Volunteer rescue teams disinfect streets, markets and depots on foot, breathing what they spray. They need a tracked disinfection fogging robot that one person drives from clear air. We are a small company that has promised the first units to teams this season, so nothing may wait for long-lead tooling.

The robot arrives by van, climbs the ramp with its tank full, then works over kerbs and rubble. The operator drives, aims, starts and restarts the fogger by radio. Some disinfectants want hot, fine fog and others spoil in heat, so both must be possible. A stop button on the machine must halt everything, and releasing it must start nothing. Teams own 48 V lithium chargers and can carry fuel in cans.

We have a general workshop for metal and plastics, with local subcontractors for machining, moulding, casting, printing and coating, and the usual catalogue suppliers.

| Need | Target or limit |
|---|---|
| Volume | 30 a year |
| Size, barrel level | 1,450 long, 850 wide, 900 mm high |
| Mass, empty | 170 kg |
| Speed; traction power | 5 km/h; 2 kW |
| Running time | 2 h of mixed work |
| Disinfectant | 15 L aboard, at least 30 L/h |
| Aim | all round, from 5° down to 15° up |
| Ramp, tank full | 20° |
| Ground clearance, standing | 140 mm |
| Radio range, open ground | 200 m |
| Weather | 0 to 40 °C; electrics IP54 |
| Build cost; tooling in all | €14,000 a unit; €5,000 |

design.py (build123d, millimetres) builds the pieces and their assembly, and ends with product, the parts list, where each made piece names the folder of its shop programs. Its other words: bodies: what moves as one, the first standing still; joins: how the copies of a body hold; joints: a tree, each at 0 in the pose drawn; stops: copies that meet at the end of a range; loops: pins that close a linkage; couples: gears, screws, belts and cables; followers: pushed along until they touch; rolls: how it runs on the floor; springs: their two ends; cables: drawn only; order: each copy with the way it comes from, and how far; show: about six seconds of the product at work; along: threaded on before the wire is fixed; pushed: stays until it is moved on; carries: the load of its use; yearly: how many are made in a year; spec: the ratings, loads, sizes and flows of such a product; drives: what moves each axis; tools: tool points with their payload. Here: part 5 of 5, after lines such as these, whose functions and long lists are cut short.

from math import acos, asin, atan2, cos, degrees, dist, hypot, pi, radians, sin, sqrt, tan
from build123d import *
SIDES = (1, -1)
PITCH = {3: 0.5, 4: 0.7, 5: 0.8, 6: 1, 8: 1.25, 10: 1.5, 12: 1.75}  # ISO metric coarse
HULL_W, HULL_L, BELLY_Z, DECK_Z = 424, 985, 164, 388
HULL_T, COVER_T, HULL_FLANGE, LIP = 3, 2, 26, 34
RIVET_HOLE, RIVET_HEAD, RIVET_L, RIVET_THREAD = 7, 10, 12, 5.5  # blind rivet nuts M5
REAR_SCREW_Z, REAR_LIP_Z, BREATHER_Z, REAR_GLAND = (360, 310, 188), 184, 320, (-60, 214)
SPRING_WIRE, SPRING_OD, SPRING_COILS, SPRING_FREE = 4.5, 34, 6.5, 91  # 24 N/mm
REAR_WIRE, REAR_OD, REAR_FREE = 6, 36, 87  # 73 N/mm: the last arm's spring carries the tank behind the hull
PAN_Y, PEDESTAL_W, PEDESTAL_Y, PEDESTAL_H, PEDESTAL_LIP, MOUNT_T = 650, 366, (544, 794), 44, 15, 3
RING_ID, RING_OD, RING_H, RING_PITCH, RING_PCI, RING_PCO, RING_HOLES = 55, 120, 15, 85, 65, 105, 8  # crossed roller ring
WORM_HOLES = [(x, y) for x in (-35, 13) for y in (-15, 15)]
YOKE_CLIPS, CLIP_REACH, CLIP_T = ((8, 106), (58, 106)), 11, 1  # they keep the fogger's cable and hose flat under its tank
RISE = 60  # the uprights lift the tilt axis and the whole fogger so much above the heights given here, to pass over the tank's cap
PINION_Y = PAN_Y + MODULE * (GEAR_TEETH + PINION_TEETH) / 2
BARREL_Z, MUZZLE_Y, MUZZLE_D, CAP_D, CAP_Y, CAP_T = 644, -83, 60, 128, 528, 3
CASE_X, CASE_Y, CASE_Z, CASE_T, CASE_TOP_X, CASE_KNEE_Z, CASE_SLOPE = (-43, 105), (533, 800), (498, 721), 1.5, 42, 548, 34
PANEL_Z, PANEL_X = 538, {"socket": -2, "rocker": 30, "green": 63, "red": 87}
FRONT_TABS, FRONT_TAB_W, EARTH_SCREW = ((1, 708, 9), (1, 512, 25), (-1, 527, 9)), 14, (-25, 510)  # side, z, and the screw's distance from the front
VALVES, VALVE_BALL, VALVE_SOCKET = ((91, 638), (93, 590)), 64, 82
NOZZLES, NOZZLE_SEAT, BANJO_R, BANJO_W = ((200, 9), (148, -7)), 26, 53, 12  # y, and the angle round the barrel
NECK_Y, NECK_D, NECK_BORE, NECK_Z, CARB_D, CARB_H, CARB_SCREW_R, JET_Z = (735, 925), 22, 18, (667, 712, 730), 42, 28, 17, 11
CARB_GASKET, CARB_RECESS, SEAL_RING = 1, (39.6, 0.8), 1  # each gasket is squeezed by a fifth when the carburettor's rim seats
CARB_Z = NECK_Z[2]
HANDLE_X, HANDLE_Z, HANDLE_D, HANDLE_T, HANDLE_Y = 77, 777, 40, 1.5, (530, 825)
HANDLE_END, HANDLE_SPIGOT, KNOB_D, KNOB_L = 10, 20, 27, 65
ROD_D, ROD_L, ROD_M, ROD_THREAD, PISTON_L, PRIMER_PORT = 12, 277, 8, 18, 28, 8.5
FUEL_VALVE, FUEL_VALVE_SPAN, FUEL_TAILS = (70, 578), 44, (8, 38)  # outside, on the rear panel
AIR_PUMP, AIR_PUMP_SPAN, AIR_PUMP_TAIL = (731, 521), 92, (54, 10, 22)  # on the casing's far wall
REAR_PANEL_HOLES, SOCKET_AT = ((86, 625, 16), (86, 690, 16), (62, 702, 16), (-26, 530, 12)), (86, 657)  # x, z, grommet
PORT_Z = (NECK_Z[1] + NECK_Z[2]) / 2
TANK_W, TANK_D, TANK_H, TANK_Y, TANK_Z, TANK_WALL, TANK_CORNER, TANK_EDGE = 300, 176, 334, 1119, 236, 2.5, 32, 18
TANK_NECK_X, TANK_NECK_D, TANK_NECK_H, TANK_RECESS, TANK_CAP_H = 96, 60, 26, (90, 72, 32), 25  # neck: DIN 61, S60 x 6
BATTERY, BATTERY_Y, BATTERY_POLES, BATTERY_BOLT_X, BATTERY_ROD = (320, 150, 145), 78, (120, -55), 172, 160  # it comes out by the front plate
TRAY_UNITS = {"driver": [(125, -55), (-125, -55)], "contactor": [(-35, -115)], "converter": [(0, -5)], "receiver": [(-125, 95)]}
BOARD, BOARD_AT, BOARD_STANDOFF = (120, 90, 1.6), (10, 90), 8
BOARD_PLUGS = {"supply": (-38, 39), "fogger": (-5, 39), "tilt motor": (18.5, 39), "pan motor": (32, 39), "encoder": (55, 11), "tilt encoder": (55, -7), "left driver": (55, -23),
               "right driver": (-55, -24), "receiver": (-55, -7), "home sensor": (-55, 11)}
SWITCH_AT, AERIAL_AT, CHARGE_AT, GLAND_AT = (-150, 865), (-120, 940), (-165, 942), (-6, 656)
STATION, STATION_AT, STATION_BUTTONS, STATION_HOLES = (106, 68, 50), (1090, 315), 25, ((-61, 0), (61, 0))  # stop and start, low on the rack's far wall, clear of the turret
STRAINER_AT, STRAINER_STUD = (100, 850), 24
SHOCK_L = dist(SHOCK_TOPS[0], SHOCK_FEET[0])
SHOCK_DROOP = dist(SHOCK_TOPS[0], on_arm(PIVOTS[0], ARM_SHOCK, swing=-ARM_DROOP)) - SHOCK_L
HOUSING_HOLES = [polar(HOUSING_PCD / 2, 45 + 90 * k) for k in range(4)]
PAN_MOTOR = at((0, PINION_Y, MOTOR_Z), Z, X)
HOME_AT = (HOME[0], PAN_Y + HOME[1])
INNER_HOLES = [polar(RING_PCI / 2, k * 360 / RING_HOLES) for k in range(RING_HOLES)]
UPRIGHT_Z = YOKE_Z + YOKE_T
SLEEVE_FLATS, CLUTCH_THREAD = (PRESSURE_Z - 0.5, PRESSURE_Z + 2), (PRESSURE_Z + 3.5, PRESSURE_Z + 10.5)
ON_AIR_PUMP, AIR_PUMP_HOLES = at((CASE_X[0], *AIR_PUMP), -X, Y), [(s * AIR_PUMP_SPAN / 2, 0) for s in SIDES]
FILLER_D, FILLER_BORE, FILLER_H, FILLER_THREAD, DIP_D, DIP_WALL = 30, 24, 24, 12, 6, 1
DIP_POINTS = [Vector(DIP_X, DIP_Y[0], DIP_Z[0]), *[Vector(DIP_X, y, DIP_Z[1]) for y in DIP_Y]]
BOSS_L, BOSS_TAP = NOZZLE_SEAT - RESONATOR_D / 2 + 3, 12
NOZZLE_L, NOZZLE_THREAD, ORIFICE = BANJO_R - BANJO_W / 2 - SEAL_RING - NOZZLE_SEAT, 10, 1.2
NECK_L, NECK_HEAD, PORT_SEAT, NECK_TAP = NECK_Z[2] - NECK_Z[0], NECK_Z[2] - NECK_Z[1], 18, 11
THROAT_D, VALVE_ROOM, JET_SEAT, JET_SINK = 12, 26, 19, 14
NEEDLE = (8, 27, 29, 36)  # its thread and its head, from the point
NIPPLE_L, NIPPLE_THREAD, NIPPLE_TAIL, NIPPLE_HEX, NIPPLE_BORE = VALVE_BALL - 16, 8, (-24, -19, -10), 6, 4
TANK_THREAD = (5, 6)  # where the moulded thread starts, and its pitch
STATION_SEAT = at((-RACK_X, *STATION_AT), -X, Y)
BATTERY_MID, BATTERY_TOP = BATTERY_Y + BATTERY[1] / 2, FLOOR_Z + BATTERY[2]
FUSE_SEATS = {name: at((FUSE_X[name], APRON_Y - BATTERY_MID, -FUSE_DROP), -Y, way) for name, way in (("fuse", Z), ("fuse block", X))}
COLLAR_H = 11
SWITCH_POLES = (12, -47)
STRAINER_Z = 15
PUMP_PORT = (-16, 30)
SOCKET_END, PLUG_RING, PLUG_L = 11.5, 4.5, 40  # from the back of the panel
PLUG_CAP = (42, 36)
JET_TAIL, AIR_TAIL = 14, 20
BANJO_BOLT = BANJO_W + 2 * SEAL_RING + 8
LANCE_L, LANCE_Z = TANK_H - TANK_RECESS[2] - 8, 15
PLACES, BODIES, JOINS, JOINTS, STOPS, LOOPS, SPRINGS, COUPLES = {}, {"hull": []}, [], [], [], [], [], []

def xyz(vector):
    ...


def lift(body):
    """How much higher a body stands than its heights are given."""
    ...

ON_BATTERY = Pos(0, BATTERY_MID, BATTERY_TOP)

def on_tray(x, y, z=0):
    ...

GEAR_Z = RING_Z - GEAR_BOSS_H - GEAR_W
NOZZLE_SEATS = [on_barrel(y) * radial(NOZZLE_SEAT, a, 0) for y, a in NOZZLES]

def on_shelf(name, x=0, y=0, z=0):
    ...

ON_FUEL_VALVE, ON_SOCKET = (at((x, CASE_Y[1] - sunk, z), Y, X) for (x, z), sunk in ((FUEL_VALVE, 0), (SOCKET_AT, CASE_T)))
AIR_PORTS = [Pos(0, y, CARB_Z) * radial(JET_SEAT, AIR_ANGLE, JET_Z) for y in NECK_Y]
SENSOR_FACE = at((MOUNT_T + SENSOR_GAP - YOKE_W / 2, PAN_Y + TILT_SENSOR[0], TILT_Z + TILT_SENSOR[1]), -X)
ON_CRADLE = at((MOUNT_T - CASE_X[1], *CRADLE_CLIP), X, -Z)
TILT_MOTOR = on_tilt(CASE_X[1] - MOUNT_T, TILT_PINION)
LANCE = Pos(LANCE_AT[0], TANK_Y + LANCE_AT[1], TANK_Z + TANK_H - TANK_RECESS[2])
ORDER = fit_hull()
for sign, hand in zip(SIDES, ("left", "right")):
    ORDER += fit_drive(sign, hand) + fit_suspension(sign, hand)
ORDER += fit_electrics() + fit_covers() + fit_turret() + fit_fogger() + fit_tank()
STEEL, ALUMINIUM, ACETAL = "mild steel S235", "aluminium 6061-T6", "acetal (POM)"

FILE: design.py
STAINLESS, TURNED, SHAFTING = "stainless steel 304", "stainless steel 303", "stainless steel 420"
BLACK, ANODISED, BRIGHT, BLUE, MILKY = "#232325 paint", "#2a2a2c anodised aluminium", "polished stainless steel", "#2b57c9 plastic", "#f1eef5 plastic"
SHOCK, REAR_SHOCK = (f"coil-over shock absorber, {SHOCK_L + SHOCK_DROOP:.0f} mm between eyes, {rate} N/mm, {SPRING_COILS} coils, free length {free}" for rate, free in ((24, SPRING_FREE), (73, REAR_FREE)))
HARD_NUT = "hardened stainless steel"  # clinch nuts of type SP, for stainless sheet
GEAR_MOTOR = "right-angle brushless gear motor 48 V 1000 W 3000 rpm, 20:1, hollow shaft 25, Hall sensors, 4 N m brake"
WHEEL_BEARING = "flanged ball bearing F6001-2RS, 12 x 28 x 8"
SLEWING_RING = "bolted crossed roller bearing 55 x 120 x 15, sealed on both sides, static 29.5 kN"
PAN_DRIVE = "worm gear motor 12 V 30 rpm, 1.8 N m, 58 x 40, shaft 8 mm with cross hole, with encoder"
TILT_DRIVE = "worm gear motor 12 V 30 rpm, 1.8 N m, 58 x 40, shaft 8 mm with flat, with encoder, IP65"
STOP_STATION = "control station IP65: mushroom emergency stop, twist release, 2 NC, and start button, 1 NO, 60 V 6 A"
MAIN_SWITCH = "battery isolator 48 V 150 A, off-on, with key and sealed neck for a 22 mm hole"
SENSOR = "inductive sensor M8 x 1, 12 V, NPN, range 2 mm on all metals, IP67"
BALL_VALVE = "mini ball valve M10x1 to 8 mm compression, lever handle, 15 bar"
ROCKER = "round snap-in rocker switch 20 mm, red, on-off, 12 V 10 A, IP65"
GREEN_BUTTON, RED_BUTTON = (f"panel push button 12 mm, momentary, raised, {kind}, 2 A, IP65" for kind in ("green, 1 NO", "red, 1 NC"))


def thread(d, a, b, pitch=None, male=False):
    """From a to b: points, or heights on the piece's z"""
    return {"male": male, "d": d, "pitch": pitch or PITCH[d], **{end: xyz(p if isinstance(p, tuple) else (0, 0, p)) for end, p in (("from", a), ("to", b))}}


def made(material, finish, *threads, **more):
    return {"material": material, "finish": finish, **({"threads": list(threads)} if threads else {}), **more}


def bought(name, material, finish, grams, *threads, **more):
    return {"bought": name, "grams": grams, **made(material, finish, *threads, **more)}


PIECES = {
    "Hull tub": made(STEEL, BLACK),
    "Cross bar": made(STEEL, BLACK),
    "Rail": made(STEEL, BLACK),
    "Stop angle": made(STEEL, BLACK),
    "Floor boss": made(STEEL, BLACK),
    "Front plate": made(STEEL, BLACK),
    "Rear plate": made(STEEL, BLACK),
    "Front cover": made(STEEL, BLACK),
    "Rear cover": made(STEEL, BLACK),
    "Deck gasket": made("foam", "black rubber"),
    "Front gasket": made("foam", "black rubber"),
    "Rear gasket": made("foam", "black rubber"),
    "Side plate": made(ALUMINIUM, "aluminium"),
    "Arm": made(ALUMINIUM, "aluminium"),
    "Nose arm": made(ALUMINIUM, "aluminium"),
    "Pivot pin": made(TURNED, "stainless steel"),
    "Upper shock pin": made(TURNED, "stainless steel"),
    "Lower shock pin": made(TURNED, "stainless steel"),
    "Plate spacer": made(ALUMINIUM, "aluminium"),
    "Wheel axle": made(SHAFTING, "stainless steel"),
    "Roller axle": made(SHAFTING, "stainless steel"),
    "Road wheel": made(ALUMINIUM, "aluminium"),
    "Nose roller": made(ALUMINIUM, "aluminium"),
    "Top roller": made(ALUMINIUM, "aluminium"),
    "Roller tyre": made("rubber NBR", "black rubber"),
    "Idler": made(ALUMINIUM, BLACK),
    "Idler cartridge": made(ALUMINIUM, "aluminium"),
    "Tension bar": made(ALUMINIUM, "aluminium"),
    "Tension spring": made("spring steel", "zinc steel"),
    "Bearing housing": made(ALUMINIUM, BLACK),
    "Drive shaft": made(SHAFTING, "stainless steel"),
    "Sprocket hub": made("steel C45", "blackened steel"),
    "End washer": made(STEEL, "blackened steel"),
    "Sprocket": made(ALUMINIUM, ANODISED),
    "Electrics tray": made(ALUMINIUM, "aluminium"),
    "Battery bar": made(STEEL, BLACK),
    "Control board": made("FR4", "green"),
    "Pedestal": made(STEEL, BLACK),
    "Ring seat": made(STEEL, BLACK),
    "Felt ring": made("felt", "grey plastic"),
    "Motor pillar": made(TURNED, "stainless steel"),
    "Motor plate": made(ALUMINIUM, "aluminium"),
    "Motor gasket": made("foam", "black rubber"),
    "Pan hub": made(ALUMINIUM, "aluminium"),
    "Pan gear": made("aluminium 7075-T6", "aluminium"),
    "Pinion": made(SHAFTING, "stainless steel"),
    "Clutch hub": made(SHAFTING, "stainless steel", thread(10, *CLUTCH_THREAD, 1, male=True)),
    "Clutch lining": made("phenolic laminate", "brown plastic"),
    "Pressure washer": made(STAINLESS, "stainless steel"),
    "Yoke base": made(STEEL, BLACK),
    "Yoke wing": made(STEEL, BLACK),
    "Upright": made(STEEL, BLACK),
    "Drive upright": made(STEEL, BLACK),
    "Trunnion": made("free-cutting steel 11SMnPb30", "blackened steel"),
    "Stop boss": made(STEEL, BLACK),
    "Cradle": made(STEEL, BLACK),
    "Front panel": made(STAINLESS, BRIGHT),
    "Casing tray": made(STAINLESS, BRIGHT),
    "Casing side": made(STAINLESS, BRIGHT),
    "Trunnion doubler": made(STAINLESS, BRIGHT),
    "Heat shield": made(STAINLESS, BRIGHT),
    "Rear panel": made(STAINLESS, BRIGHT),
    "Fuel tank": made(STAINLESS, BRIGHT),
    "Fuel tank end": made(STAINLESS, BRIGHT),
    "Fuel tank back": made(STAINLESS, BRIGHT),
    "Filler pipe": made(STAINLESS, BRIGHT),
    "Filler neck": made(STAINLESS, BRIGHT),
    "Dip tube": made(STAINLESS, BRIGHT),
    "Jacket": made(STAINLESS, BRIGHT),
    "Jacket cap": made(STAINLESS, BRIGHT),
    "Jacket lid": made(STAINLESS, BRIGHT),
    "Cooling tube": made(STAINLESS, BRIGHT),
    "Barrel guard": made(STAINLESS, BRIGHT),
    "Front ring": made(ALUMINIUM, "aluminium"),
    "Rear ring": made(ALUMINIUM, "aluminium"),
    "Hood": made(STAINLESS, BRIGHT),
    "Hood lug": made(STAINLESS, BRIGHT),
    "Resonator": made(STAINLESS, BRIGHT),
    "Cone": made(STAINLESS, BRIGHT),
    "Chamber": made(STAINLESS, BRIGHT),
    "Chamber end": made(STAINLESS, BRIGHT),
    "Spider": made(STAINLESS, BRIGHT),
    "Nozzle boss": made(STAINLESS, BRIGHT, thread(8, 0, -BOSS_TAP, 1)),
    "Nozzle": made(TURNED, BRIGHT, thread(8, -2, -NOZZLE_THREAD, 1, male=True)),
    "Neck": made(STAINLESS, BRIGHT),
    "Carburettor gasket": made("rubber FKM", "black rubber"),
    "Carburettor": made(ALUMINIUM, "aluminium", thread(6, (-JET_SEAT, 0, JET_Z), (-THROAT_D / 2, 0, JET_Z))),
    "Needle": made("brass C360", "brass", thread(6, *NEEDLE[:2], male=True)),
    "Valve plate": made(STAINLESS, BRIGHT),
    "Diaphragm": made("PTFE", "white plastic", flexible=True),
    "Diaphragm stop": made(ALUMINIUM, "aluminium"),
    "Filter box": made("PA12", BLUE),
    "Filter sleeve": made(TURNED, "stainless steel"),
    "Filter lid": made("PA12", BLUE),
    "Filter foam": made("foam", "dark grey plastic"),
    "Handle bracket": made(STAINLESS, BRIGHT),
    "Handle band": made(STAINLESS, BRIGHT, flexible=True),
    "Primer tube": made(STAINLESS, BRIGHT),
    "Primer gland": made(ALUMINIUM, "aluminium"),
    "Primer cap": made(ALUMINIUM, "aluminium"),
    "Primer rod": made(SHAFTING, BRIGHT, thread(ROD_M, 0, ROD_THREAD - 2, male=True), thread(ROD_M, ROD_L - ROD_THREAD + 2, ROD_L, male=True)),
    "Primer piston": made(ACETAL, "white plastic", thread(ROD_M, 0, -ROD_THREAD - 1)),
    "Primer knob": made(ACETAL, "black plastic", thread(ROD_M, 0, ROD_THREAD + 2)),
    "Bulkhead nipple": made(TURNED, BRIGHT),
    "Fog pipe": made(STAINLESS, BRIGHT),
    "Mist pipe": made(STAINLESS, BRIGHT),
    "Tank rack": made(STEEL, BLACK),
    "Inner plate": made(ALUMINIUM, ANODISED, folder="side_plate"),
    "Stop dog": made(TURNED, "stainless steel"),
    "Pan stop": made(STEEL, BLACK),
    "Tilt sector": made("aluminium 7075-T6", ANODISED),
    "Tilt pinion": made(SHAFTING, "stainless steel"),
    "Trunnion spacer": made(ACETAL, "black plastic"),
    "Track": bought("rubber track 150 wide, 48 links, with steel cord and two rows of drive lugs", "rubber", "#3a3836 plastic", 6300),
    "Damper": bought(SHOCK, "aluminium", ANODISED, 120),
    "Damper rod": bought(SHOCK, "steel", "steel", 90),
    "Shock spring": bought(SHOCK, "spring steel", "#b3201c paint", 95),
    "Rear damper": bought(REAR_SHOCK, "aluminium", ANODISED, 120),
    "Rear damper rod": bought(REAR_SHOCK, "steel", "steel", 90),
    "Rear shock spring": bought(REAR_SHOCK, "spring steel", "#b3201c paint", 170),
    "Gear motor": bought(GEAR_MOTOR, "aluminium", "dark grey paint", 7600, *[thread(8, (*p, 0), (*p, -18)) for p in HOUSING_HOLES]),
    "Gear motor output": bought(GEAR_MOTOR, "steel", "steel", 600),
    "Main bearing outer ring": {"bought": "BEARING 6205"},
    "Main bearing inner ring": {"bought": "BEARING 6205"},
    "Wheel bearing outer ring": bought(WHEEL_BEARING, "bearing steel", "steel", 16),
    "Wheel bearing inner ring": bought(WHEEL_BEARING, "bearing steel", "steel", 7),
    "Pivot bush": bought("flanged composite bush 15 x 17 x 9, flange 23", "mild steel strip with sintered bronze and PTFE lining", "tin-plated steel", 4.8),
    "Shaft seal": bought("rotary shaft seal 35 x 52 x 7, type AS, nbr", "rubber", "black rubber", 18),
    "Circlip": bought("shaft circlip DIN 471 25 x 1.2, groove 23.9 x 1.3", "spring steel", "blackened spring steel", 1.8),
    "Key": bought("parallel key DIN6885 A 8 x 7 x 32, steel C45", "steel C45", "bright steel", 13),
    "Clutch pin": {"bought": "ISO2338 3x12"},
    "Disc spring": bought("disc spring DIN 2093 B, 20 x 10.2 x 0.8, free length 1.35, 748 N", "stainless spring steel", "stainless steel", 1.5),
    "Motor seal": bought("rotary shaft seal 8 x 14 x 4, type A, nbr", "rubber", "black rubber", 0.8),
    "Stop bolt M10x80": {"bought": "ISO4017 M10x80", "finish": "stainless steel"},
    "Battery rod": {"bought": "ROD M5x160"},
    "Slewing ring": bought(SLEWING_RING, "bearing steel", "ground steel", 631),
    "Slewing ring inner": bought(SLEWING_RING, "bearing steel", "ground steel", 369, *[thread(5, (*p, 0), (*p, RING_H)) for p in INNER_HOLES]),
    "Pan motor": bought(PAN_DRIVE, "zinc alloy", "zinc alloy", 400, *[thread(4, (*p, 0), (*p, -6)) for p in WORM_HOLES]),
    "Pan motor shaft": bought(PAN_DRIVE, "steel", "steel", 19),
    "Tilt motor": bought(TILT_DRIVE, "zinc alloy", BLACK, 400, *[thread(4, (*p, 0), (*p, -6)) for p in WORM_HOLES]),
    "Tilt motor shaft": bought(TILT_DRIVE, "steel", "steel", 19),
    "Home sensor": bought(SENSOR, "brass", "nickel", 15, thread(8, 0, -35, 1, male=True)),
    "Tilt sensor": bought(SENSOR, "brass", "nickel", 15, thread(8, 0, -35, 1, male=True)),
    "Battery": bought("lithium battery pack 48 V 30 Ah with BMS, 100 A, 150 A for 10 s, thermistor and protection", "ABS", "#23406e plastic", 11000),
    "Motor driver": bought("brushless motor driver 48 V 30 A, 60 A peak, Hall input, brake output", "aluminium", ANODISED, 520),
    "Contactor": bought("DC contactor 48 V 150 A, auxiliary contact 1 NO, coil 48 V 3 W with suppressor", "pa6", "black plastic", 330),
    "Fuse holder": bought("bolt-down fuse holder with 100 A 58 V slow fuse", "pa6", "black plastic", 60),
    "Fuse block": bought("blade fuse block, 2 ways, with 2 A and 5 A 58 V fuses", "pa6", "black plastic", 30),
    "Converter": bought("DC converter 48 V to 12 V 10 A, short-circuit proof", "aluminium", "aluminium", 220),
    "Receiver": bought("radio control receiver 2.4 GHz, 8 channels, PPM output, fail-safe, 5 V 0.3 W", "ABS", "black plastic", 20),
    "Aerial": bought("panel aerial 2.4 GHz, M8 x 1 stud", "ABS", "black plastic", 20, thread(8, 0, -12, 1, male=True)),
    "Stop station": bought(STOP_STATION, "pc", "#e0b800 plastic", 210),
    "Stop button": bought(STOP_STATION, "pa6", "red plastic", 14),
    "Start button": bought(STOP_STATION, "pa6", "#2fb56a plastic", 2),
    "Main switch": bought(MAIN_SWITCH, "pa6", "black plastic", 120, thread(22, -COVER_T, COLLAR_H, 1.5, male=True)),
    "Main switch knob": bought(MAIN_SWITCH, "pa6", "red plastic", 6),
    "Charging socket": bought("charging socket with cap, 3 poles, 60 V 10 A, M16 x 1.5", "zinc alloy", "nickel", 25, thread(16, 0, -12, 1.5, male=True)),
    "Cable gland": {"bought": "GLAND M16"},

    "Breather": bought("membrane vent M12 x 1, IP67", "pa6", "black plastic", 3, thread(12, 0, -10, 1, male=True)),
    "Strainer": bought("in-line strainer, from 10 mm to 6 mm hose, with foot", "PP", "black plastic", 35),
    "Pump": bought("diaphragm pump 12 V 18 W, 0.7 L/min, bypass at 4 bar, FKM, IP54", "PP", "black plastic", 260),
    "Air pump": bought("diaphragm air pump 12 V 10 W, 12 L/min, with outlet check valve, IP54", "PP", "black plastic", 110),
    "Igniter": bought("ignition coil unit 12 V 10 W, 15 kV, potted, IP65", "ABS", "black plastic", 80),
    "Pressure switch": bought("pressure switch, 1 NO, closes at 0.1 bar, 12 V 5 A, with hose tail, IP54", "pa6", "black plastic", 30),
    "Fogger socket": bought("round panel socket with 10 pins, M16 x 1, 125 V 5 A, IP54", "zinc alloy", "nickel", 11.5, thread(16, 0, SOCKET_END, 1, male=True)),
    "Fogger plug": bought("round cable plug with 10 contacts, key and screwed ring M16 x 1, for 7 mm cable, 125 V 5 A, IP54", "zinc alloy", "nickel", 23, thread(16, PLUG_RING, SOCKET_END, 1)),
    "Fuel valve": bought("solenoid valve for petrol, 12 V 3 W, normally shut, FKM, IP65", "brass", "brass", 70),
    "Fuel cap": bought("vented fuel cap M30 x 1.5 with FKM seal and roll-over valve", "aluminium", ANODISED, 22, thread(FILLER_D, 0, 1 - FILLER_THREAD, 1.5)),
    "Spark plug": bought("spark plug M10 x 1, reach 8.6", "steel", "nickel", 22, thread(10, 0, -8.6, 1, male=True)),
    "Plug cap": bought("spark plug cap, angled", "silicone", "#d8352a plastic", 16),
    "Jet": bought("carburettor jet M6, orifice 0.5, with ball check valve and hose tail", "brass", "brass", 5, thread(6, 0, -10, male=True)),
    "Inlet valve": bought("screw-in air inlet check valve M10x1, hexagon socket 5, brass", "brass", "brass", 7, thread(10, -1.5, -8, 1, male=True)),
    "Starting air nozzle": bought("air nozzle M6, orifice 1.6, with tail for 6 mm hose, brass", "brass", "brass", 7, thread(6, 0, -10, male=True)),
    "Pressure tap": bought("ball check valve M10x1 with a bleed of 0.3, from thread to hose 6 mm, stainless", STAINLESS, "stainless steel", 14, thread(10, 0, -8, 1, male=True)),
    "Check valve": bought("ball check valve M10x1, from thread to hose 6 mm, brass", "brass", "brass", 15, thread(10, 0, -8, 1, male=True)),
    "Banjo": bought("banjo fitting 8 mm with compression nut for 8 mm tube", STAINLESS, BRIGHT, 26),
    "Banjo bolt": bought("hollow banjo bolt M8 x 1", STAINLESS, BRIGHT, 10, thread(8, -BANJO_W, -BANJO_BOLT, 1, male=True)),
    "Sealing ring 8": bought("flat sealing ring DIN 7603 8 x 12 x 1, copper, for M8", "copper, annealed", "copper", 0.54),
    "Sealing ring 10": bought("flat sealing ring DIN 7603 10 x 14 x 1, copper, for M10", "copper, annealed", "copper", 0.65),
    "Ball valve": bought(BALL_VALVE, "brass", "brass", 45, thread(10, NIPPLE_L - VALVE_BALL, NIPPLE_L - VALVE_BALL + NIPPLE_THREAD + 1, 1)),
    "Valve lever": bought(BALL_VALVE, "aluminium", BLUE, 6),
    "Rocker switch": bought(ROCKER, "pa6", "black plastic", 4),
    "Rocker": bought(ROCKER, "pc", "red plastic", 1.6),
    "Green button": bought(GREEN_BUTTON, "brass", "chrome", 10, thread(12, 0, -12, 1, male=True)),
    "Green button cap": bought(GREEN_BUTTON, "pc", "#2fb56a plastic", 1.5),
    "Red button": bought(RED_BUTTON, "pa6", "black plastic", 4, thread(12, 0, -12, 1, male=True)),
    "Red button cap": bought(RED_BUTTON, "pc", "red plastic", 1),
    "Jack": {"bought": "JACK 5.5x2.1"},
    "Jack cap": bought("rubber dust cap for a panel socket", "rubber", "black rubber", 1),
    "Strap ring": bought("strap ring with screw-on clip", STAINLESS, BRIGHT, 12),
    "Grommet 12": bought("rubber grommet for a 12 mm hole, 12 x 8, 1.5 mm panel", "rubber", "black rubber", 0.9, flexible=True),
    "Grommet 16": bought("rubber grommet for a 16 mm hole, 16 x 12, 1.5 mm panel", "rubber", "black rubber", 1.4, flexible=True),
    "Cable clip 4": bought("P-clip for 4 mm cable, 10 wide, for M4", "pa6", "black plastic", 0.3),
    "Cable clip 9": bought("P-clip for 9 mm cable or hose, 10 wide, for M4", "pa6", "black plastic", 0.4),
    "O-ring": {"bought": "ORING 31x3"},
    "Liquid tank": bought("blow-moulded sprayer tank 15 L, with a neck DIN 61 and a 16 mm suction port", "HDPE", MILKY, 920,
                          thread(TANK_NECK_D, *[(TANK_NECK_X, 0, TANK_H + z) for z in (TANK_THREAD[0], TANK_NECK_H)], TANK_THREAD[1], male=True)),
    "Tank cap": bought("vented canister cap DIN 61, S60 x 6, with EPDM seal", "PP", "#ff8418 plastic", 22, thread(TANK_NECK_D, 0, 3 - TANK_CAP_H, TANK_THREAD[1])),
    "Suction lance": bought("suction lance with foot filter, in a rubber plug for a 16 mm hole", "rubber EPDM", "black rubber", 35),
    "Tank strap": bought("lashing strap 50 mm with cam buckle", "webbing", "#ff7a26 plastic", 190, flexible=True),
    "Standoff": bought("brass board pillar M3, 8 high, with stud", "brass", "brass", 1.8, thread(3, 0, -6, male=True), thread(3, 8, 2)),
    "Rivet nut": bought("blind rivet nut M5, flat head, sheet 0.5-3, steel", "zinc steel", "zinc steel", 1.96, thread(5, RIVET_THREAD - RIVET_L, -RIVET_L)),
    "Panel nut M22": bought("thin panel nut M22x1.5, hexagon 27, 3 thick, brass", "brass", "nickel", 6, thread(22, 0, 3, 1.5)),
    "Panel nut M16": bought("thin panel nut M16x1, hexagon 19, 2 thick, brass", "brass", "nickel", 1.9, thread(16, 0, 2, 1)),
    "Washer M4": {"bought": "ISO7089 M4", "finish": "stainless steel"},
    "Large washer M8": bought("large washer ISO 7093, 8.4 x 24 x 2, copper-plated steel", "steel", "copper", 6.2),
    "Large washer M12": bought("large washer ISO 7093, 13 x 37 x 3, copper-plated steel", "steel", "copper", 22),
    "Nut M5": {"bought": "ISO4032 M5"},
    "Lock nut M4": {"bought": "ISO10511 M4"},
    "Lock nut M5": {"bought": "ISO7040 M5"},
    "Lock nut M10": {"bought": "ISO7040 M10"},
    "Thin nut M6": {"bought": "ISO4035 M6"},
    "Thin nut M8x1": {"bought": "ISO4035 M8x1"},
    "Thin nut M10x1": {"bought": "ISO4035 M10x1"},
    "Thin nut M10x1, thread lock": {"bought": "ISO4035 M10x1"},
    "Thin nut M10": {"bought": "ISO4035 M10"},
    "Thin nut M12x1": {"bought": "ISO4035 M12x1"},
    "Thin nut M16x1.5": {"bought": "ISO4035 M16x1.5"},
    "Clinch nut M3": {"bought": "CLINCH M3", "finish": HARD_NUT},
    "Clinch nut M4": {"bought": "CLINCH M4", "finish": HARD_NUT},
    "Clinch nut M5": {"bought": "CLINCH M5", "finish": HARD_NUT},
    "Clinch nut M6": {"bought": "CLINCH M6", "finish": HARD_NUT},
    "Clinch stud M4": {"bought": "STUD M4x12"},
    "Tapping screw": {"bought": "TAPPING 2.9x6.5"},
    "Trunnion screw M6x30, thread lock": {"bought": "ISO7380 M6x30", "finish": "blackened steel"},
    "Pivot screw M8x20, thread lock": {"bought": "ISO7380 M8x20", "finish": "blackened steel"},
    "Button screw M3x6, nylon patch": {"bought": "ISO7380 M3x6", "finish": "stainless steel"},
    "Button screw M3x8, thread lock": {"bought": "ISO7380 M3x8", "finish": "stainless steel"},
    "Button screw M4x6, nylon patch": {"bought": "ISO7380 M4x6", "finish": "stainless steel"},
    "Button screw M4x8, nylon patch": {"bought": "ISO7380 M4x8", "finish": "stainless steel"},
    "Button screw M4x10": {"bought": "ISO7380 M4x10", "finish": "stainless steel"},
    "Button screw M4x10, thread lock": {"bought": "ISO7380 M4x10", "finish": "stainless steel"},
    "Button screw M4x12": {"bought": "ISO7380 M4x12", "finish": "stainless steel"},
    "Button screw M5x10, thread lock": {"bought": "ISO7380 M5x10", "finish": "stainless steel"},
    "Button screw M5x12, thread lock": {"bought": "ISO7380 M5x12", "finish": "stainless steel"},
    "Button screw M5x16, thread lock": {"bought": "ISO7380 M5x16", "finish": "stainless steel"},
    "Button screw M5x20, thread lock": {"bought": "ISO7380 M5x20", "finish": "stainless steel"},
    "Button screw M6x10, thread lock": {"bought": "ISO7380 M6x10", "finish": "stainless steel"},
    "Countersunk screw M5x12, thread lock": {"bought": "ISO10642 M5x12", "finish": "stainless steel"},
    "Button screw M8x16, thread lock": {"bought": "ISO7380 M8x16", "finish": "stainless steel"},
    "Cap screw M4x40, thread lock": {"bought": "ISO4762 M4x40", "finish": "stainless steel"},
    "Cap screw M5x16, thread lock": {"bought": "ISO4762 M5x16", "finish": "stainless steel"},
    "Cap screw M6x8, thread lock": {"bought": "ISO4762 M6x8", "finish": "stainless steel"},
    "Cap screw M8x25, thread lock": {"bought": "ISO4762 M8x25", "finish": "stainless steel"},
    "Hexagon bolt M10x25, thread lock": {"bought": "ISO4017 M10x25", "finish": "stainless steel"},
    "Hexagon bolt M12x110, thread lock": {"bought": "ISO4017 M12x110", "finish": "stainless steel"},
    "Set screw M4x12, thread lock": {"bought": "ISO4026 M4x12", "finish": "stainless steel"},
    "Set screw M4x4, thread lock": {"bought": "ISO4026 M4x4", "finish": "stainless steel"},
}

def cable(d, finish, body, *points):
    """A point may name another body first."""
    spots = [(p[0], p[1:]) if isinstance(p[0], str) else (body, p) for p in points]
    return {"d": d, "finish": finish, "through": [[on, xyz(Vector(p) + lift(on))] for on, p in spots]}


def terminal(unit, x, y, z, k=0):
    return tuple(on_tray(TRAY_UNITS[unit][k][0] + x, TRAY_UNITS[unit][k][1] + y, z).position)


def on_board(plug):
    x, y = BOARD_PLUGS[plug]
    return tuple(on_tray(BOARD_AT[0] + x, BOARD_AT[1] + y, BOARD_STANDOFF + BOARD[2] + 7).position)


def shelf(name, x, y, z):
    return tuple(on_shelf(name, x, y, z).position)


def on_fuses(name, x, y, z):
    return tuple((ON_BATTERY * FUSE_SEATS[name] * Pos(x, y, z)).position)


def spot(place, x=0, y=0, z=0):
    return tuple((place * Pos(x, y, z)).position)


def in_tilt(*points):
    return [("tilt", *p) for p in points]


RED, DARK, GREY, HOSE = "red plastic", "black rubber", "grey plastic", "#1f4fa8 plastic"
PLUS, MINUS = ((s * BATTERY_POLES[0], BATTERY_MID + BATTERY_POLES[1], BATTERY_TOP + 12) for s in SIDES)
SWITCH_IN, SWITCH_OUT = ((SWITCH_AT[0] + s * SWITCH_POLES[0], SWITCH_AT[1], DECK_Z + SWITCH_POLES[1]) for s in SIDES)
VALVE_TAIL, HUB = 25 + SEAL_RING, (86, 765, 660)  # the fogger's harness branches at HUB
HOSE_WAY, LEAD_WAY, TAP_WAY, SENSOR_WAY = ([(x, CASE_Y[1] + y, z) for y in (12, -10)] for x, z, _ in REAR_PANEL_HOLES)
CABLE_CLIP, HOSE_CLIP = ([("pan", x + s * CLIP_REACH, PAN_Y + y + k, UPRIGHT_Z + 5) for k in (-26, 0, 14)] for (x, y), s in zip(YOKE_CLIPS, SIDES))
PANEL_TEE, PETROL_TEE, HOSE_TEE, AIR_TEE, SIDE_TEE, BOARD_TEE = (30, 564, 556), (66, 862, 728), (84, 612, 690), (84, 915, 760), (-84, 808, 536), (0, 615, 280)

# 48 V: battery, 30 Ah, 100 A and 150 A for 10 s, with its own protection and a fused charging port > fuse, 100 A > main switch, 150 A > contactor, 150 A, all on 16 mm2
#   > two drivers, 25 A each and 60 A peak, on 10 mm2: with the converter 53 A rated and 123 A peak.
#   Each driver feeds its gear motor (three phases, 6 mm2), and releases its brake and reads its Hall sensors through a second cable.
#   Coil: main switch > 2 A fuse > stop button's first contact > start button, bridged by the contactor's own auxiliary contact > coil > stop button's second contact > minus.
#   The stop cuts both drivers and the 12 V, the brakes close and the fuel shuts; letting it go starts nothing, until the start button is pressed.
# 12 V: converter, 10 A, fed behind the contactor through a 5 A fuse > control board, 7 A fuse > pan motor (bridge, 1.2 A, limited to 2.4 A), home sensor,
#   and through the fogger's cable of ten cores pump (1.5 A), igniter with starting air pump (1.6 A) and fuel valve (0.25 A); the pump's output switches to plus, the others to minus;
#   the tilt motor (a second bridge, 1.2 A, limited to 2.4 A) with its encoder, and the tilt sensor.
#   The fogger's rocker lies in the common plus of igniter, air pump and fuel valve; the green button ties igniter and air pump to minus, the red one breaks the fuel valve's lead; its jack gives 12 V for servicing.
#   The pressure switch lies between the fuel valve's output and the minus leads of pump and fuel valve: when the flame goes out, liquid and petrol stop within a second;
#   the operator starts it again by radio. A diode from the fuel valve to the igniter's lead opens the valve while the igniter sparks; a second one, from the valve to the switch, shuts the pump out of that way.
# 5 V: the board's regulator, 0.3 A > controller, receiver, pan and tilt encoders, and the run, speed and direction inputs of both drivers, which are pulled low until the controller runs.
# Where cables or hoses branch they have a splice or a tee; these, the two diodes, the glue-lined sleeves behind the fogger's switches and jack, the plugs inside the hull, the hose clips and the cable ties aren't drawn
CABLES = [
    cable(8.5, RED, "hull", PLUS, (116, 52, 316), (90, 34, 296), on_fuses("fuse", 0, -19, 34)),
    cable(8.5, RED, "hull", on_fuses("fuse", 0, 19, 34), (-8, 40, 312), (-22, 85, 346), (-45, 240, 348), (-100, 560, 330), (-130, 810, 318), SWITCH_IN),
    cable(8.5, RED, "hull", SWITCH_OUT, (-160, 810, 318), (-125, 560, 312), (-60, 400, 280), terminal("contactor", 0, 13, 58)),
    *[cable(7, RED, "hull", terminal("contactor", 0, -13, 58), (s * 25 - 35, 316, 285), (s * 90, 330, 285), terminal("driver", -s * 25, -52, 48, k)) for k, s in enumerate(SIDES)],
    *[cable(7, DARK, "hull", MINUS, (s * 6 - 120, 160, 346), (s * 30 - 90, 255, 338), (s * 100, 315, 305), terminal("driver", s * 10, -52, 48, k)) for k, s in enumerate(SIDES)],
    *[cable(d, DARK, "hull", terminal("driver", s * x, 52, 48, k), (s * (125 + x), 490, 250), (s * (90 + x), 640, 215), (s * (62 + x), 720, z), (s * 90, 760, z))
      for k, s in enumerate(SIDES) for d, x, z in ((10, 10, 236), (6, -15, 256))],
    *[cable(4, GREY, "hull", on_board(plug), (s * 78, 478, 252), terminal("driver", -s * 30, 52, 48, k)) for k, s, plug in ((0, 1, "left driver"), (1, -1, "right driver"))],
    # the four leads of the two small fuses, in one sleeve
    cable(7, RED, "hull", on_fuses("fuse block", 0, 0, 26), (-47, 40, 312), (-53, 56, 336), (-60, 100, 343), (-62, 235, 342), (-45, 300, 290), terminal("contactor", 0, -13, 58)),
    cable(4, RED, "hull", (-45, 300, 290), (-10, 380, 255), terminal("converter", -15, -20, 24)),
    cable(3, RED, "hull", (-45, 300, 290), (-100, 520, 320), (-145, 810, 326), SWITCH_OUT),
    cable(4, DARK, "hull", terminal("driver", 30, -52, 48, 1), (-75, 365, 258), (-40, 410, 240), terminal("converter", -28, -10, 24)),
    cable(5, RED, "hull", terminal("converter", 15, 20, 24), (5, 485, 240), (-24, 560, 234), on_board("supply")),
    cable(4, GREY, "hull", terminal("receiver", 10, 0, 16), (-80, 540, 225), on_board("receiver")),
    cable(3, DARK, "hull", terminal("receiver", -10, 15, 16), (-110, 620, 300), (-105, 860, 335), (AERIAL_AT[0], 925, 345), (*AERIAL_AT, DECK_Z - 12)),
    *[cable(4, GREY, "hull", on_board(plug), (20, 615, 295), (-70, 690, 335), (-104, PINION_Y + y - 22, 348), spot(PAN_MOTOR, -100, y, -29.5)) for plug, y in (("pan motor", -3), ("encoder", 3))],
    cable(4, GREY, "hull", on_board("home sensor"), (-28, 620, 290), (HOME_AT[0], 685, 320), (*HOME_AT, GEAR_Z - 43.5)),
    # six cores to the stop station
    cable(8, DARK, "hull", terminal("contactor", -15, 0, 48), (-62, 400, 262), (-70, 600, 232), (REAR_GLAND[0], 800, REAR_GLAND[1]), *[(REAR_GLAND[0], HULL_L + y, REAR_GLAND[1]) for y in (-30, 0, 30)],
          (-100, 1055, 212), (-158, 1065, 212), spot(STATION_SEAT, -STATION_BUTTONS, 76, STATION[2] / 2), spot(STATION_SEAT, -STATION_BUTTONS, 52, STATION[2] / 2)),
    cable(3, DARK, "hull", terminal("contactor", -15, -15, 48), (-70, 322, 255), terminal("driver", 20, -52, 48, 1)),
    cable(7, DARK, "hull", (*CHARGE_AT, DECK_Z - 18), (-172, 930, 335), (-180, 880, 325), (-180, 700, 335), (-150, 330, 330), (-130, 265, 305), (-120, BATTERY_Y + BATTERY[1], 295)),
    # the fogger's cable: through the pan's centre, flat along the yoke, and in a slack loop to its plug
    cable(7, DARK, "hull", on_board("fogger"), BOARD_TEE, (GLAND_AT[0], 650, 325), (*GLAND_AT, 370), (*GLAND_AT, 400), (*GLAND_AT, 425), ("pan", 0, 676, 450), *CABLE_CLIP, ("pan", 32, 812, 452),
          *in_tilt((68, 916, 560), (86, 892, 645), spot(ON_SOCKET, z=PLUG_L))),
    cable(6, GREY, "tilt", spot(ON_SOCKET, z=-12), HUB),
    cable(4, GREY, "hull", on_board("tilt motor"), (22, 590, 245), BOARD_TEE),
    cable(3, GREY, "hull", on_board("tilt encoder"), (50, 555, 245), BOARD_TEE),
    cable(4, GREY, "tilt", HUB, (90, 754, 640), shelf("pump", 25, -15, 14)),
    cable(4, GREY, "tilt", HUB, shelf("igniter", 29, -8, 14)),
    cable(4, GREY, "tilt", HUB, (74, 735, 674), (74, 668, 672), (90, 650, 635), shelf("switch", -8, -11, 8)),
    cable(3, GREY, "tilt", HUB, (88, 775, 640), *[(x + 4, y, z - 3) for x, y, z in HOSE_WAY[::-1]], (90, 822, 605), spot(ON_FUEL_VALVE, 8, -11, 14)),
    # to the far side: tilt motor with its encoder, air pump, tilt sensor
    cable(6, GREY, "tilt", HUB, (80, 782, 618), (50, 778, 574), (0, 752, 571), (-22, 762, 550), *SENSOR_WAY[::-1], (-42, 832, 531), (-68, 830, 533), SIDE_TEE),
    cable(5, DARK, "tilt", SIDE_TEE, (-85, 790, 548), spot(TILT_MOTOR, -104, 0, -16.5)),
    cable(3, DARK, "tilt", SIDE_TEE, (-86, 770, 527), (-86, 730, 522), spot(ON_AIR_PUMP, -20, 0, 31)),
    cable(4, DARK, "tilt", SIDE_TEE, (-93, 770, 520), (-94, 710, 508), (-94, 662, 505), *[spot(ON_CRADLE, CLIP_REACH, y, 2.5) for y in (10, 0, -8)], (-86, 602, 512), (-62, 616, 515),
          (-57, 648, 518), spot(SENSOR_FACE, z=-42)),
    # to the front panel, with a bight of slack over the tank
    cable(6, GREY, "tilt", HUB, (80, 745, 682), (68, 680, 700), (72, 632, 672), (76, 618, 625), (62, 630, 578), (35, 658, 568), (5, 642, 568), (2, 608, 568), (18, 580, 567), PANEL_TEE),
    *[cable(3, GREY, "tilt", PANEL_TEE, ((PANEL_TEE[0] + PANEL_X[name]) / 2, 563, 545), (PANEL_X[name], CASE_Y[0] + depth, PANEL_Z))
      for name, depth in (("socket", 13), ("rocker", 22), ("green", 20), ("red", 20))],
    cable(3, GREY, "tilt", PANEL_TEE, (-5, 562, 520), (EARTH_SCREW[0], CASE_Y[0] + 12, EARTH_SCREW[1])),
    # ignition lead, and its return from under the spark plug
    cable(6, DARK, "tilt", shelf("igniter", 29, -10, 20), (84, 765, 684), *LEAD_WAY[::-1], (93, 830, 684), (108, 855, 654), (114, 895, 642), (PORT_SEAT + PLUG_CAP[0] + 24, 920, 662),
          (PORT_SEAT + PLUG_CAP[0], NECK_Y[1], PORT_Z - PLUG_CAP[1])),
    cable(3, DARK, "tilt", shelf("igniter", 29, 0, 12), *[(x, y, z + 4.5) for x, y, z in LEAD_WAY[::-1]], (72, 860, 700), (45, 900, 715), (PORT_SEAT + 3, NECK_Y[1] - 7, PORT_Z)),
    # liquid: lance > strainer > through the pan's centre > a loop of slack > pump > both valves
    cable(16, DARK, "hull", spot(LANCE, 0, -30, LANCE_Z), (0, 1005, 535), (14, 957, 484), (70, 917, 458), (145, 899, 455), (198, 922, 436), (192, 964, 412), (146, 968, 400),
          (STRAINER_AT[0] + 8, 933, 401), (STRAINER_AT[0], STRAINER_AT[1] + 38, DECK_Z + STRAINER_Z)),
    cable(9, DARK, "hull", (STRAINER_AT[0], STRAINER_AT[1] - 38, DECK_Z + STRAINER_Z), (100, 770, 396), (92, 680, 393.5), (60, 647, 393.5), (28, 641, 393.5), (9, 641, 401.5), (1, 641, 420.5),
          ("pan", 8, 652, 448), ("pan", 30, 685, 452), *HOSE_CLIP, ("pan", 62, 800, 447)),
    cable(9, HOSE, "pan", (62, 800, 447), *in_tilt((96, 886, 540), (96, 866, 608), *HOSE_WAY, shelf("pump", 0, *PUMP_PORT))),
    cable(9, HOSE, "tilt", shelf("pump", -54, *PUMP_PORT), (62, 650, 592), (66, 600, 590), (78, 570, 622), (79, 578, 674), HOSE_TEE, (90, 624, 662), (VALVES[0][0], 596, 639), (VALVES[0][0], CASE_Y[0] + 24, VALVES[0][1])),
    cable(9, HOSE, "tilt", HOSE_TEE, (93, 630, 655), (94, 612, 608), (VALVES[1][0], 585, 591), (VALVES[1][0], CASE_Y[0] + 24, VALVES[1][1])),
    # petrol, all in the open: dip tube > fuel valve > both jets
    cable(6, RED, "tilt", tuple(DIP_POINTS[-1]), (46, 845, 543), (54, 860, 560), (61, 850, 576), spot(ON_FUEL_VALVE, -FUEL_TAILS[0], 0, FUEL_TAILS[1])),
    cable(6, RED, "tilt", spot(ON_FUEL_VALVE, FUEL_TAILS[0], 0, FUEL_TAILS[1]), (78, 858, 584), (76, 868, 625), (73, 866, 690), PETROL_TEE),
    *[cable(6, RED, "tilt", PETROL_TEE, (50, (y + PETROL_TEE[1]) / 2, 742), (43, y + k, 741), (JET_SEAT + JET_TAIL, y, CARB_Z + JET_Z)) for y, k in zip(NECK_Y, (12, -10))],
    # air: air pump and hand primer > starting nozzle; silicone hose from the front neck > pressure switch
    cable(9, HOSE, "tilt", spot(ON_AIR_PUMP, *AIR_PUMP_TAIL), (-58, 810, 511), (-28, 822, 511), (10, 822, 515), (31, 824, 538), (40, 830, 570), (56, 846, 596), (72, 850, 625), (74, 852, 680),
          (80, 876, 738), AIR_TEE),
    cable(9, HOSE, "tilt", (HANDLE_X, HANDLE_Y[1] + HANDLE_END + VALVE_TAIL, HANDLE_Z - PRIMER_PORT), AIR_TEE, (84, 962, 746), (62, 984, 741), (36, 975, 741), spot(AIR_PORTS[1], z=AIR_TAIL)),
    cable(9, RED, "tilt", (-PORT_SEAT - VALVE_TAIL, NECK_Y[0], PORT_Z), (-66, 752, 718), (-56, 800, 716), (-15, 848, 724), (35, 852, 716), (58, 834, 704), *TAP_WAY, (64, 720, 706), (78, 666, 690), (82, 652, 655),
          shelf("switch", 0, -23, 18)),
]

product = {
    "name": "Tracked disinfection fogging robot",
    "yearly": 30,
    "pieces": {name: entry if "bought" in entry else {"folder": name.lower().replace(" ", "_"), **entry} for name, entry in PIECES.items()},
    "bodies": BODIES,
    "joins": JOINS,
    "joints": JOINTS,
    "stops": STOPS,
    "loops": LOOPS,
    "springs": SPRINGS,
    "couples": COUPLES,
    "followers": [{"joint": "stop dog", "between": ["Stop dog-1", "Pan stop-1"], "pushed": True}],
    "drives": [
        *[{"joint": f"{side} drive", "by": [f"Gear motor-{k}", f"Gear motor output-{k}"], "rated": 60, "peak": 150, "speed": 900, "brake": True} for k, side in ((1, "left"), (2, "right"))],
        {"joint": "pan", "by": ["Pan motor-1", "Pan motor shaft-1"], "rated": 8, "peak": 12, "speed": 36, "brake": True},
        {"joint": "tilt", "by": ["Tilt motor-1", "Tilt motor shaft-1"], "rated": 21, "peak": 32, "speed": 13, "brake": True},
    ],
    "rolls": {"along": [0, -1, 0], "wheels": [["left wheel 3", "Road wheel-6"], ["right wheel 3", "Road wheel-16"]], "driven_by": "left wheel 3"},
    "tools": [{"on": "Cooling tube-1", "at": [0, MUZZLE_Y, BARREL_Z + RISE], "payload_kg": 0}, {"on": "Liquid tank-1", "at": [0, TANK_Y, TANK_Z + TANK_H / 2], "payload_kg": 15}],
    "carries": [{"on": ["Liquid tank-1"], "newtons": 150}],
    "cables": CABLES,
    "order": ORDER,
    "show": [
        {"move": {"tilt": 15}, "seconds": 1.2},
        {"move": {"pan": 90, "left drive": 180, "right drive": 180}, "seconds": 1.5},
        {"move": {"pan": -90, "tilt": 5, "left drive": 450, "right drive": 450}, "seconds": 2.5},
        {"move": {"pan": 0, "tilt": -8, "left drive": 600, "right drive": 600}, "seconds": 1.5},
    ],
    "spec": {
        "grams": 130000,
        "volts": 48, "watts": 2000, "run_hours": 2,  # both motors at their rating; two hours at the mean draw of 700 W
        "ip": 54,  # the hull's rating; the fogger is open for its cooling air, and its electrics are IP54 themselves
        "use": "vehicle, outdoor", "celsius": [0, 40], "hot": {"Chamber-1": 600, "Resonator-1": 450},  # estimates
        "flows": [{"of": "water", "bar": 3, "in": [x, CASE_Y[0] - NIPPLE_TAIL[0] - 2, z + RISE], "out": xyz((seat * Pos(0, 0, -BOSS_L)).position + lift("tilt")), "bore": 1,
                   "open": {valve: 0 if shut > 0 else -90}, "shut": {valve: shut}} for (x, z), seat, valve, shut in zip(VALVES, NOZZLE_SEATS, ("fog valve", "mist valve"), (90, 0))],
    },
}
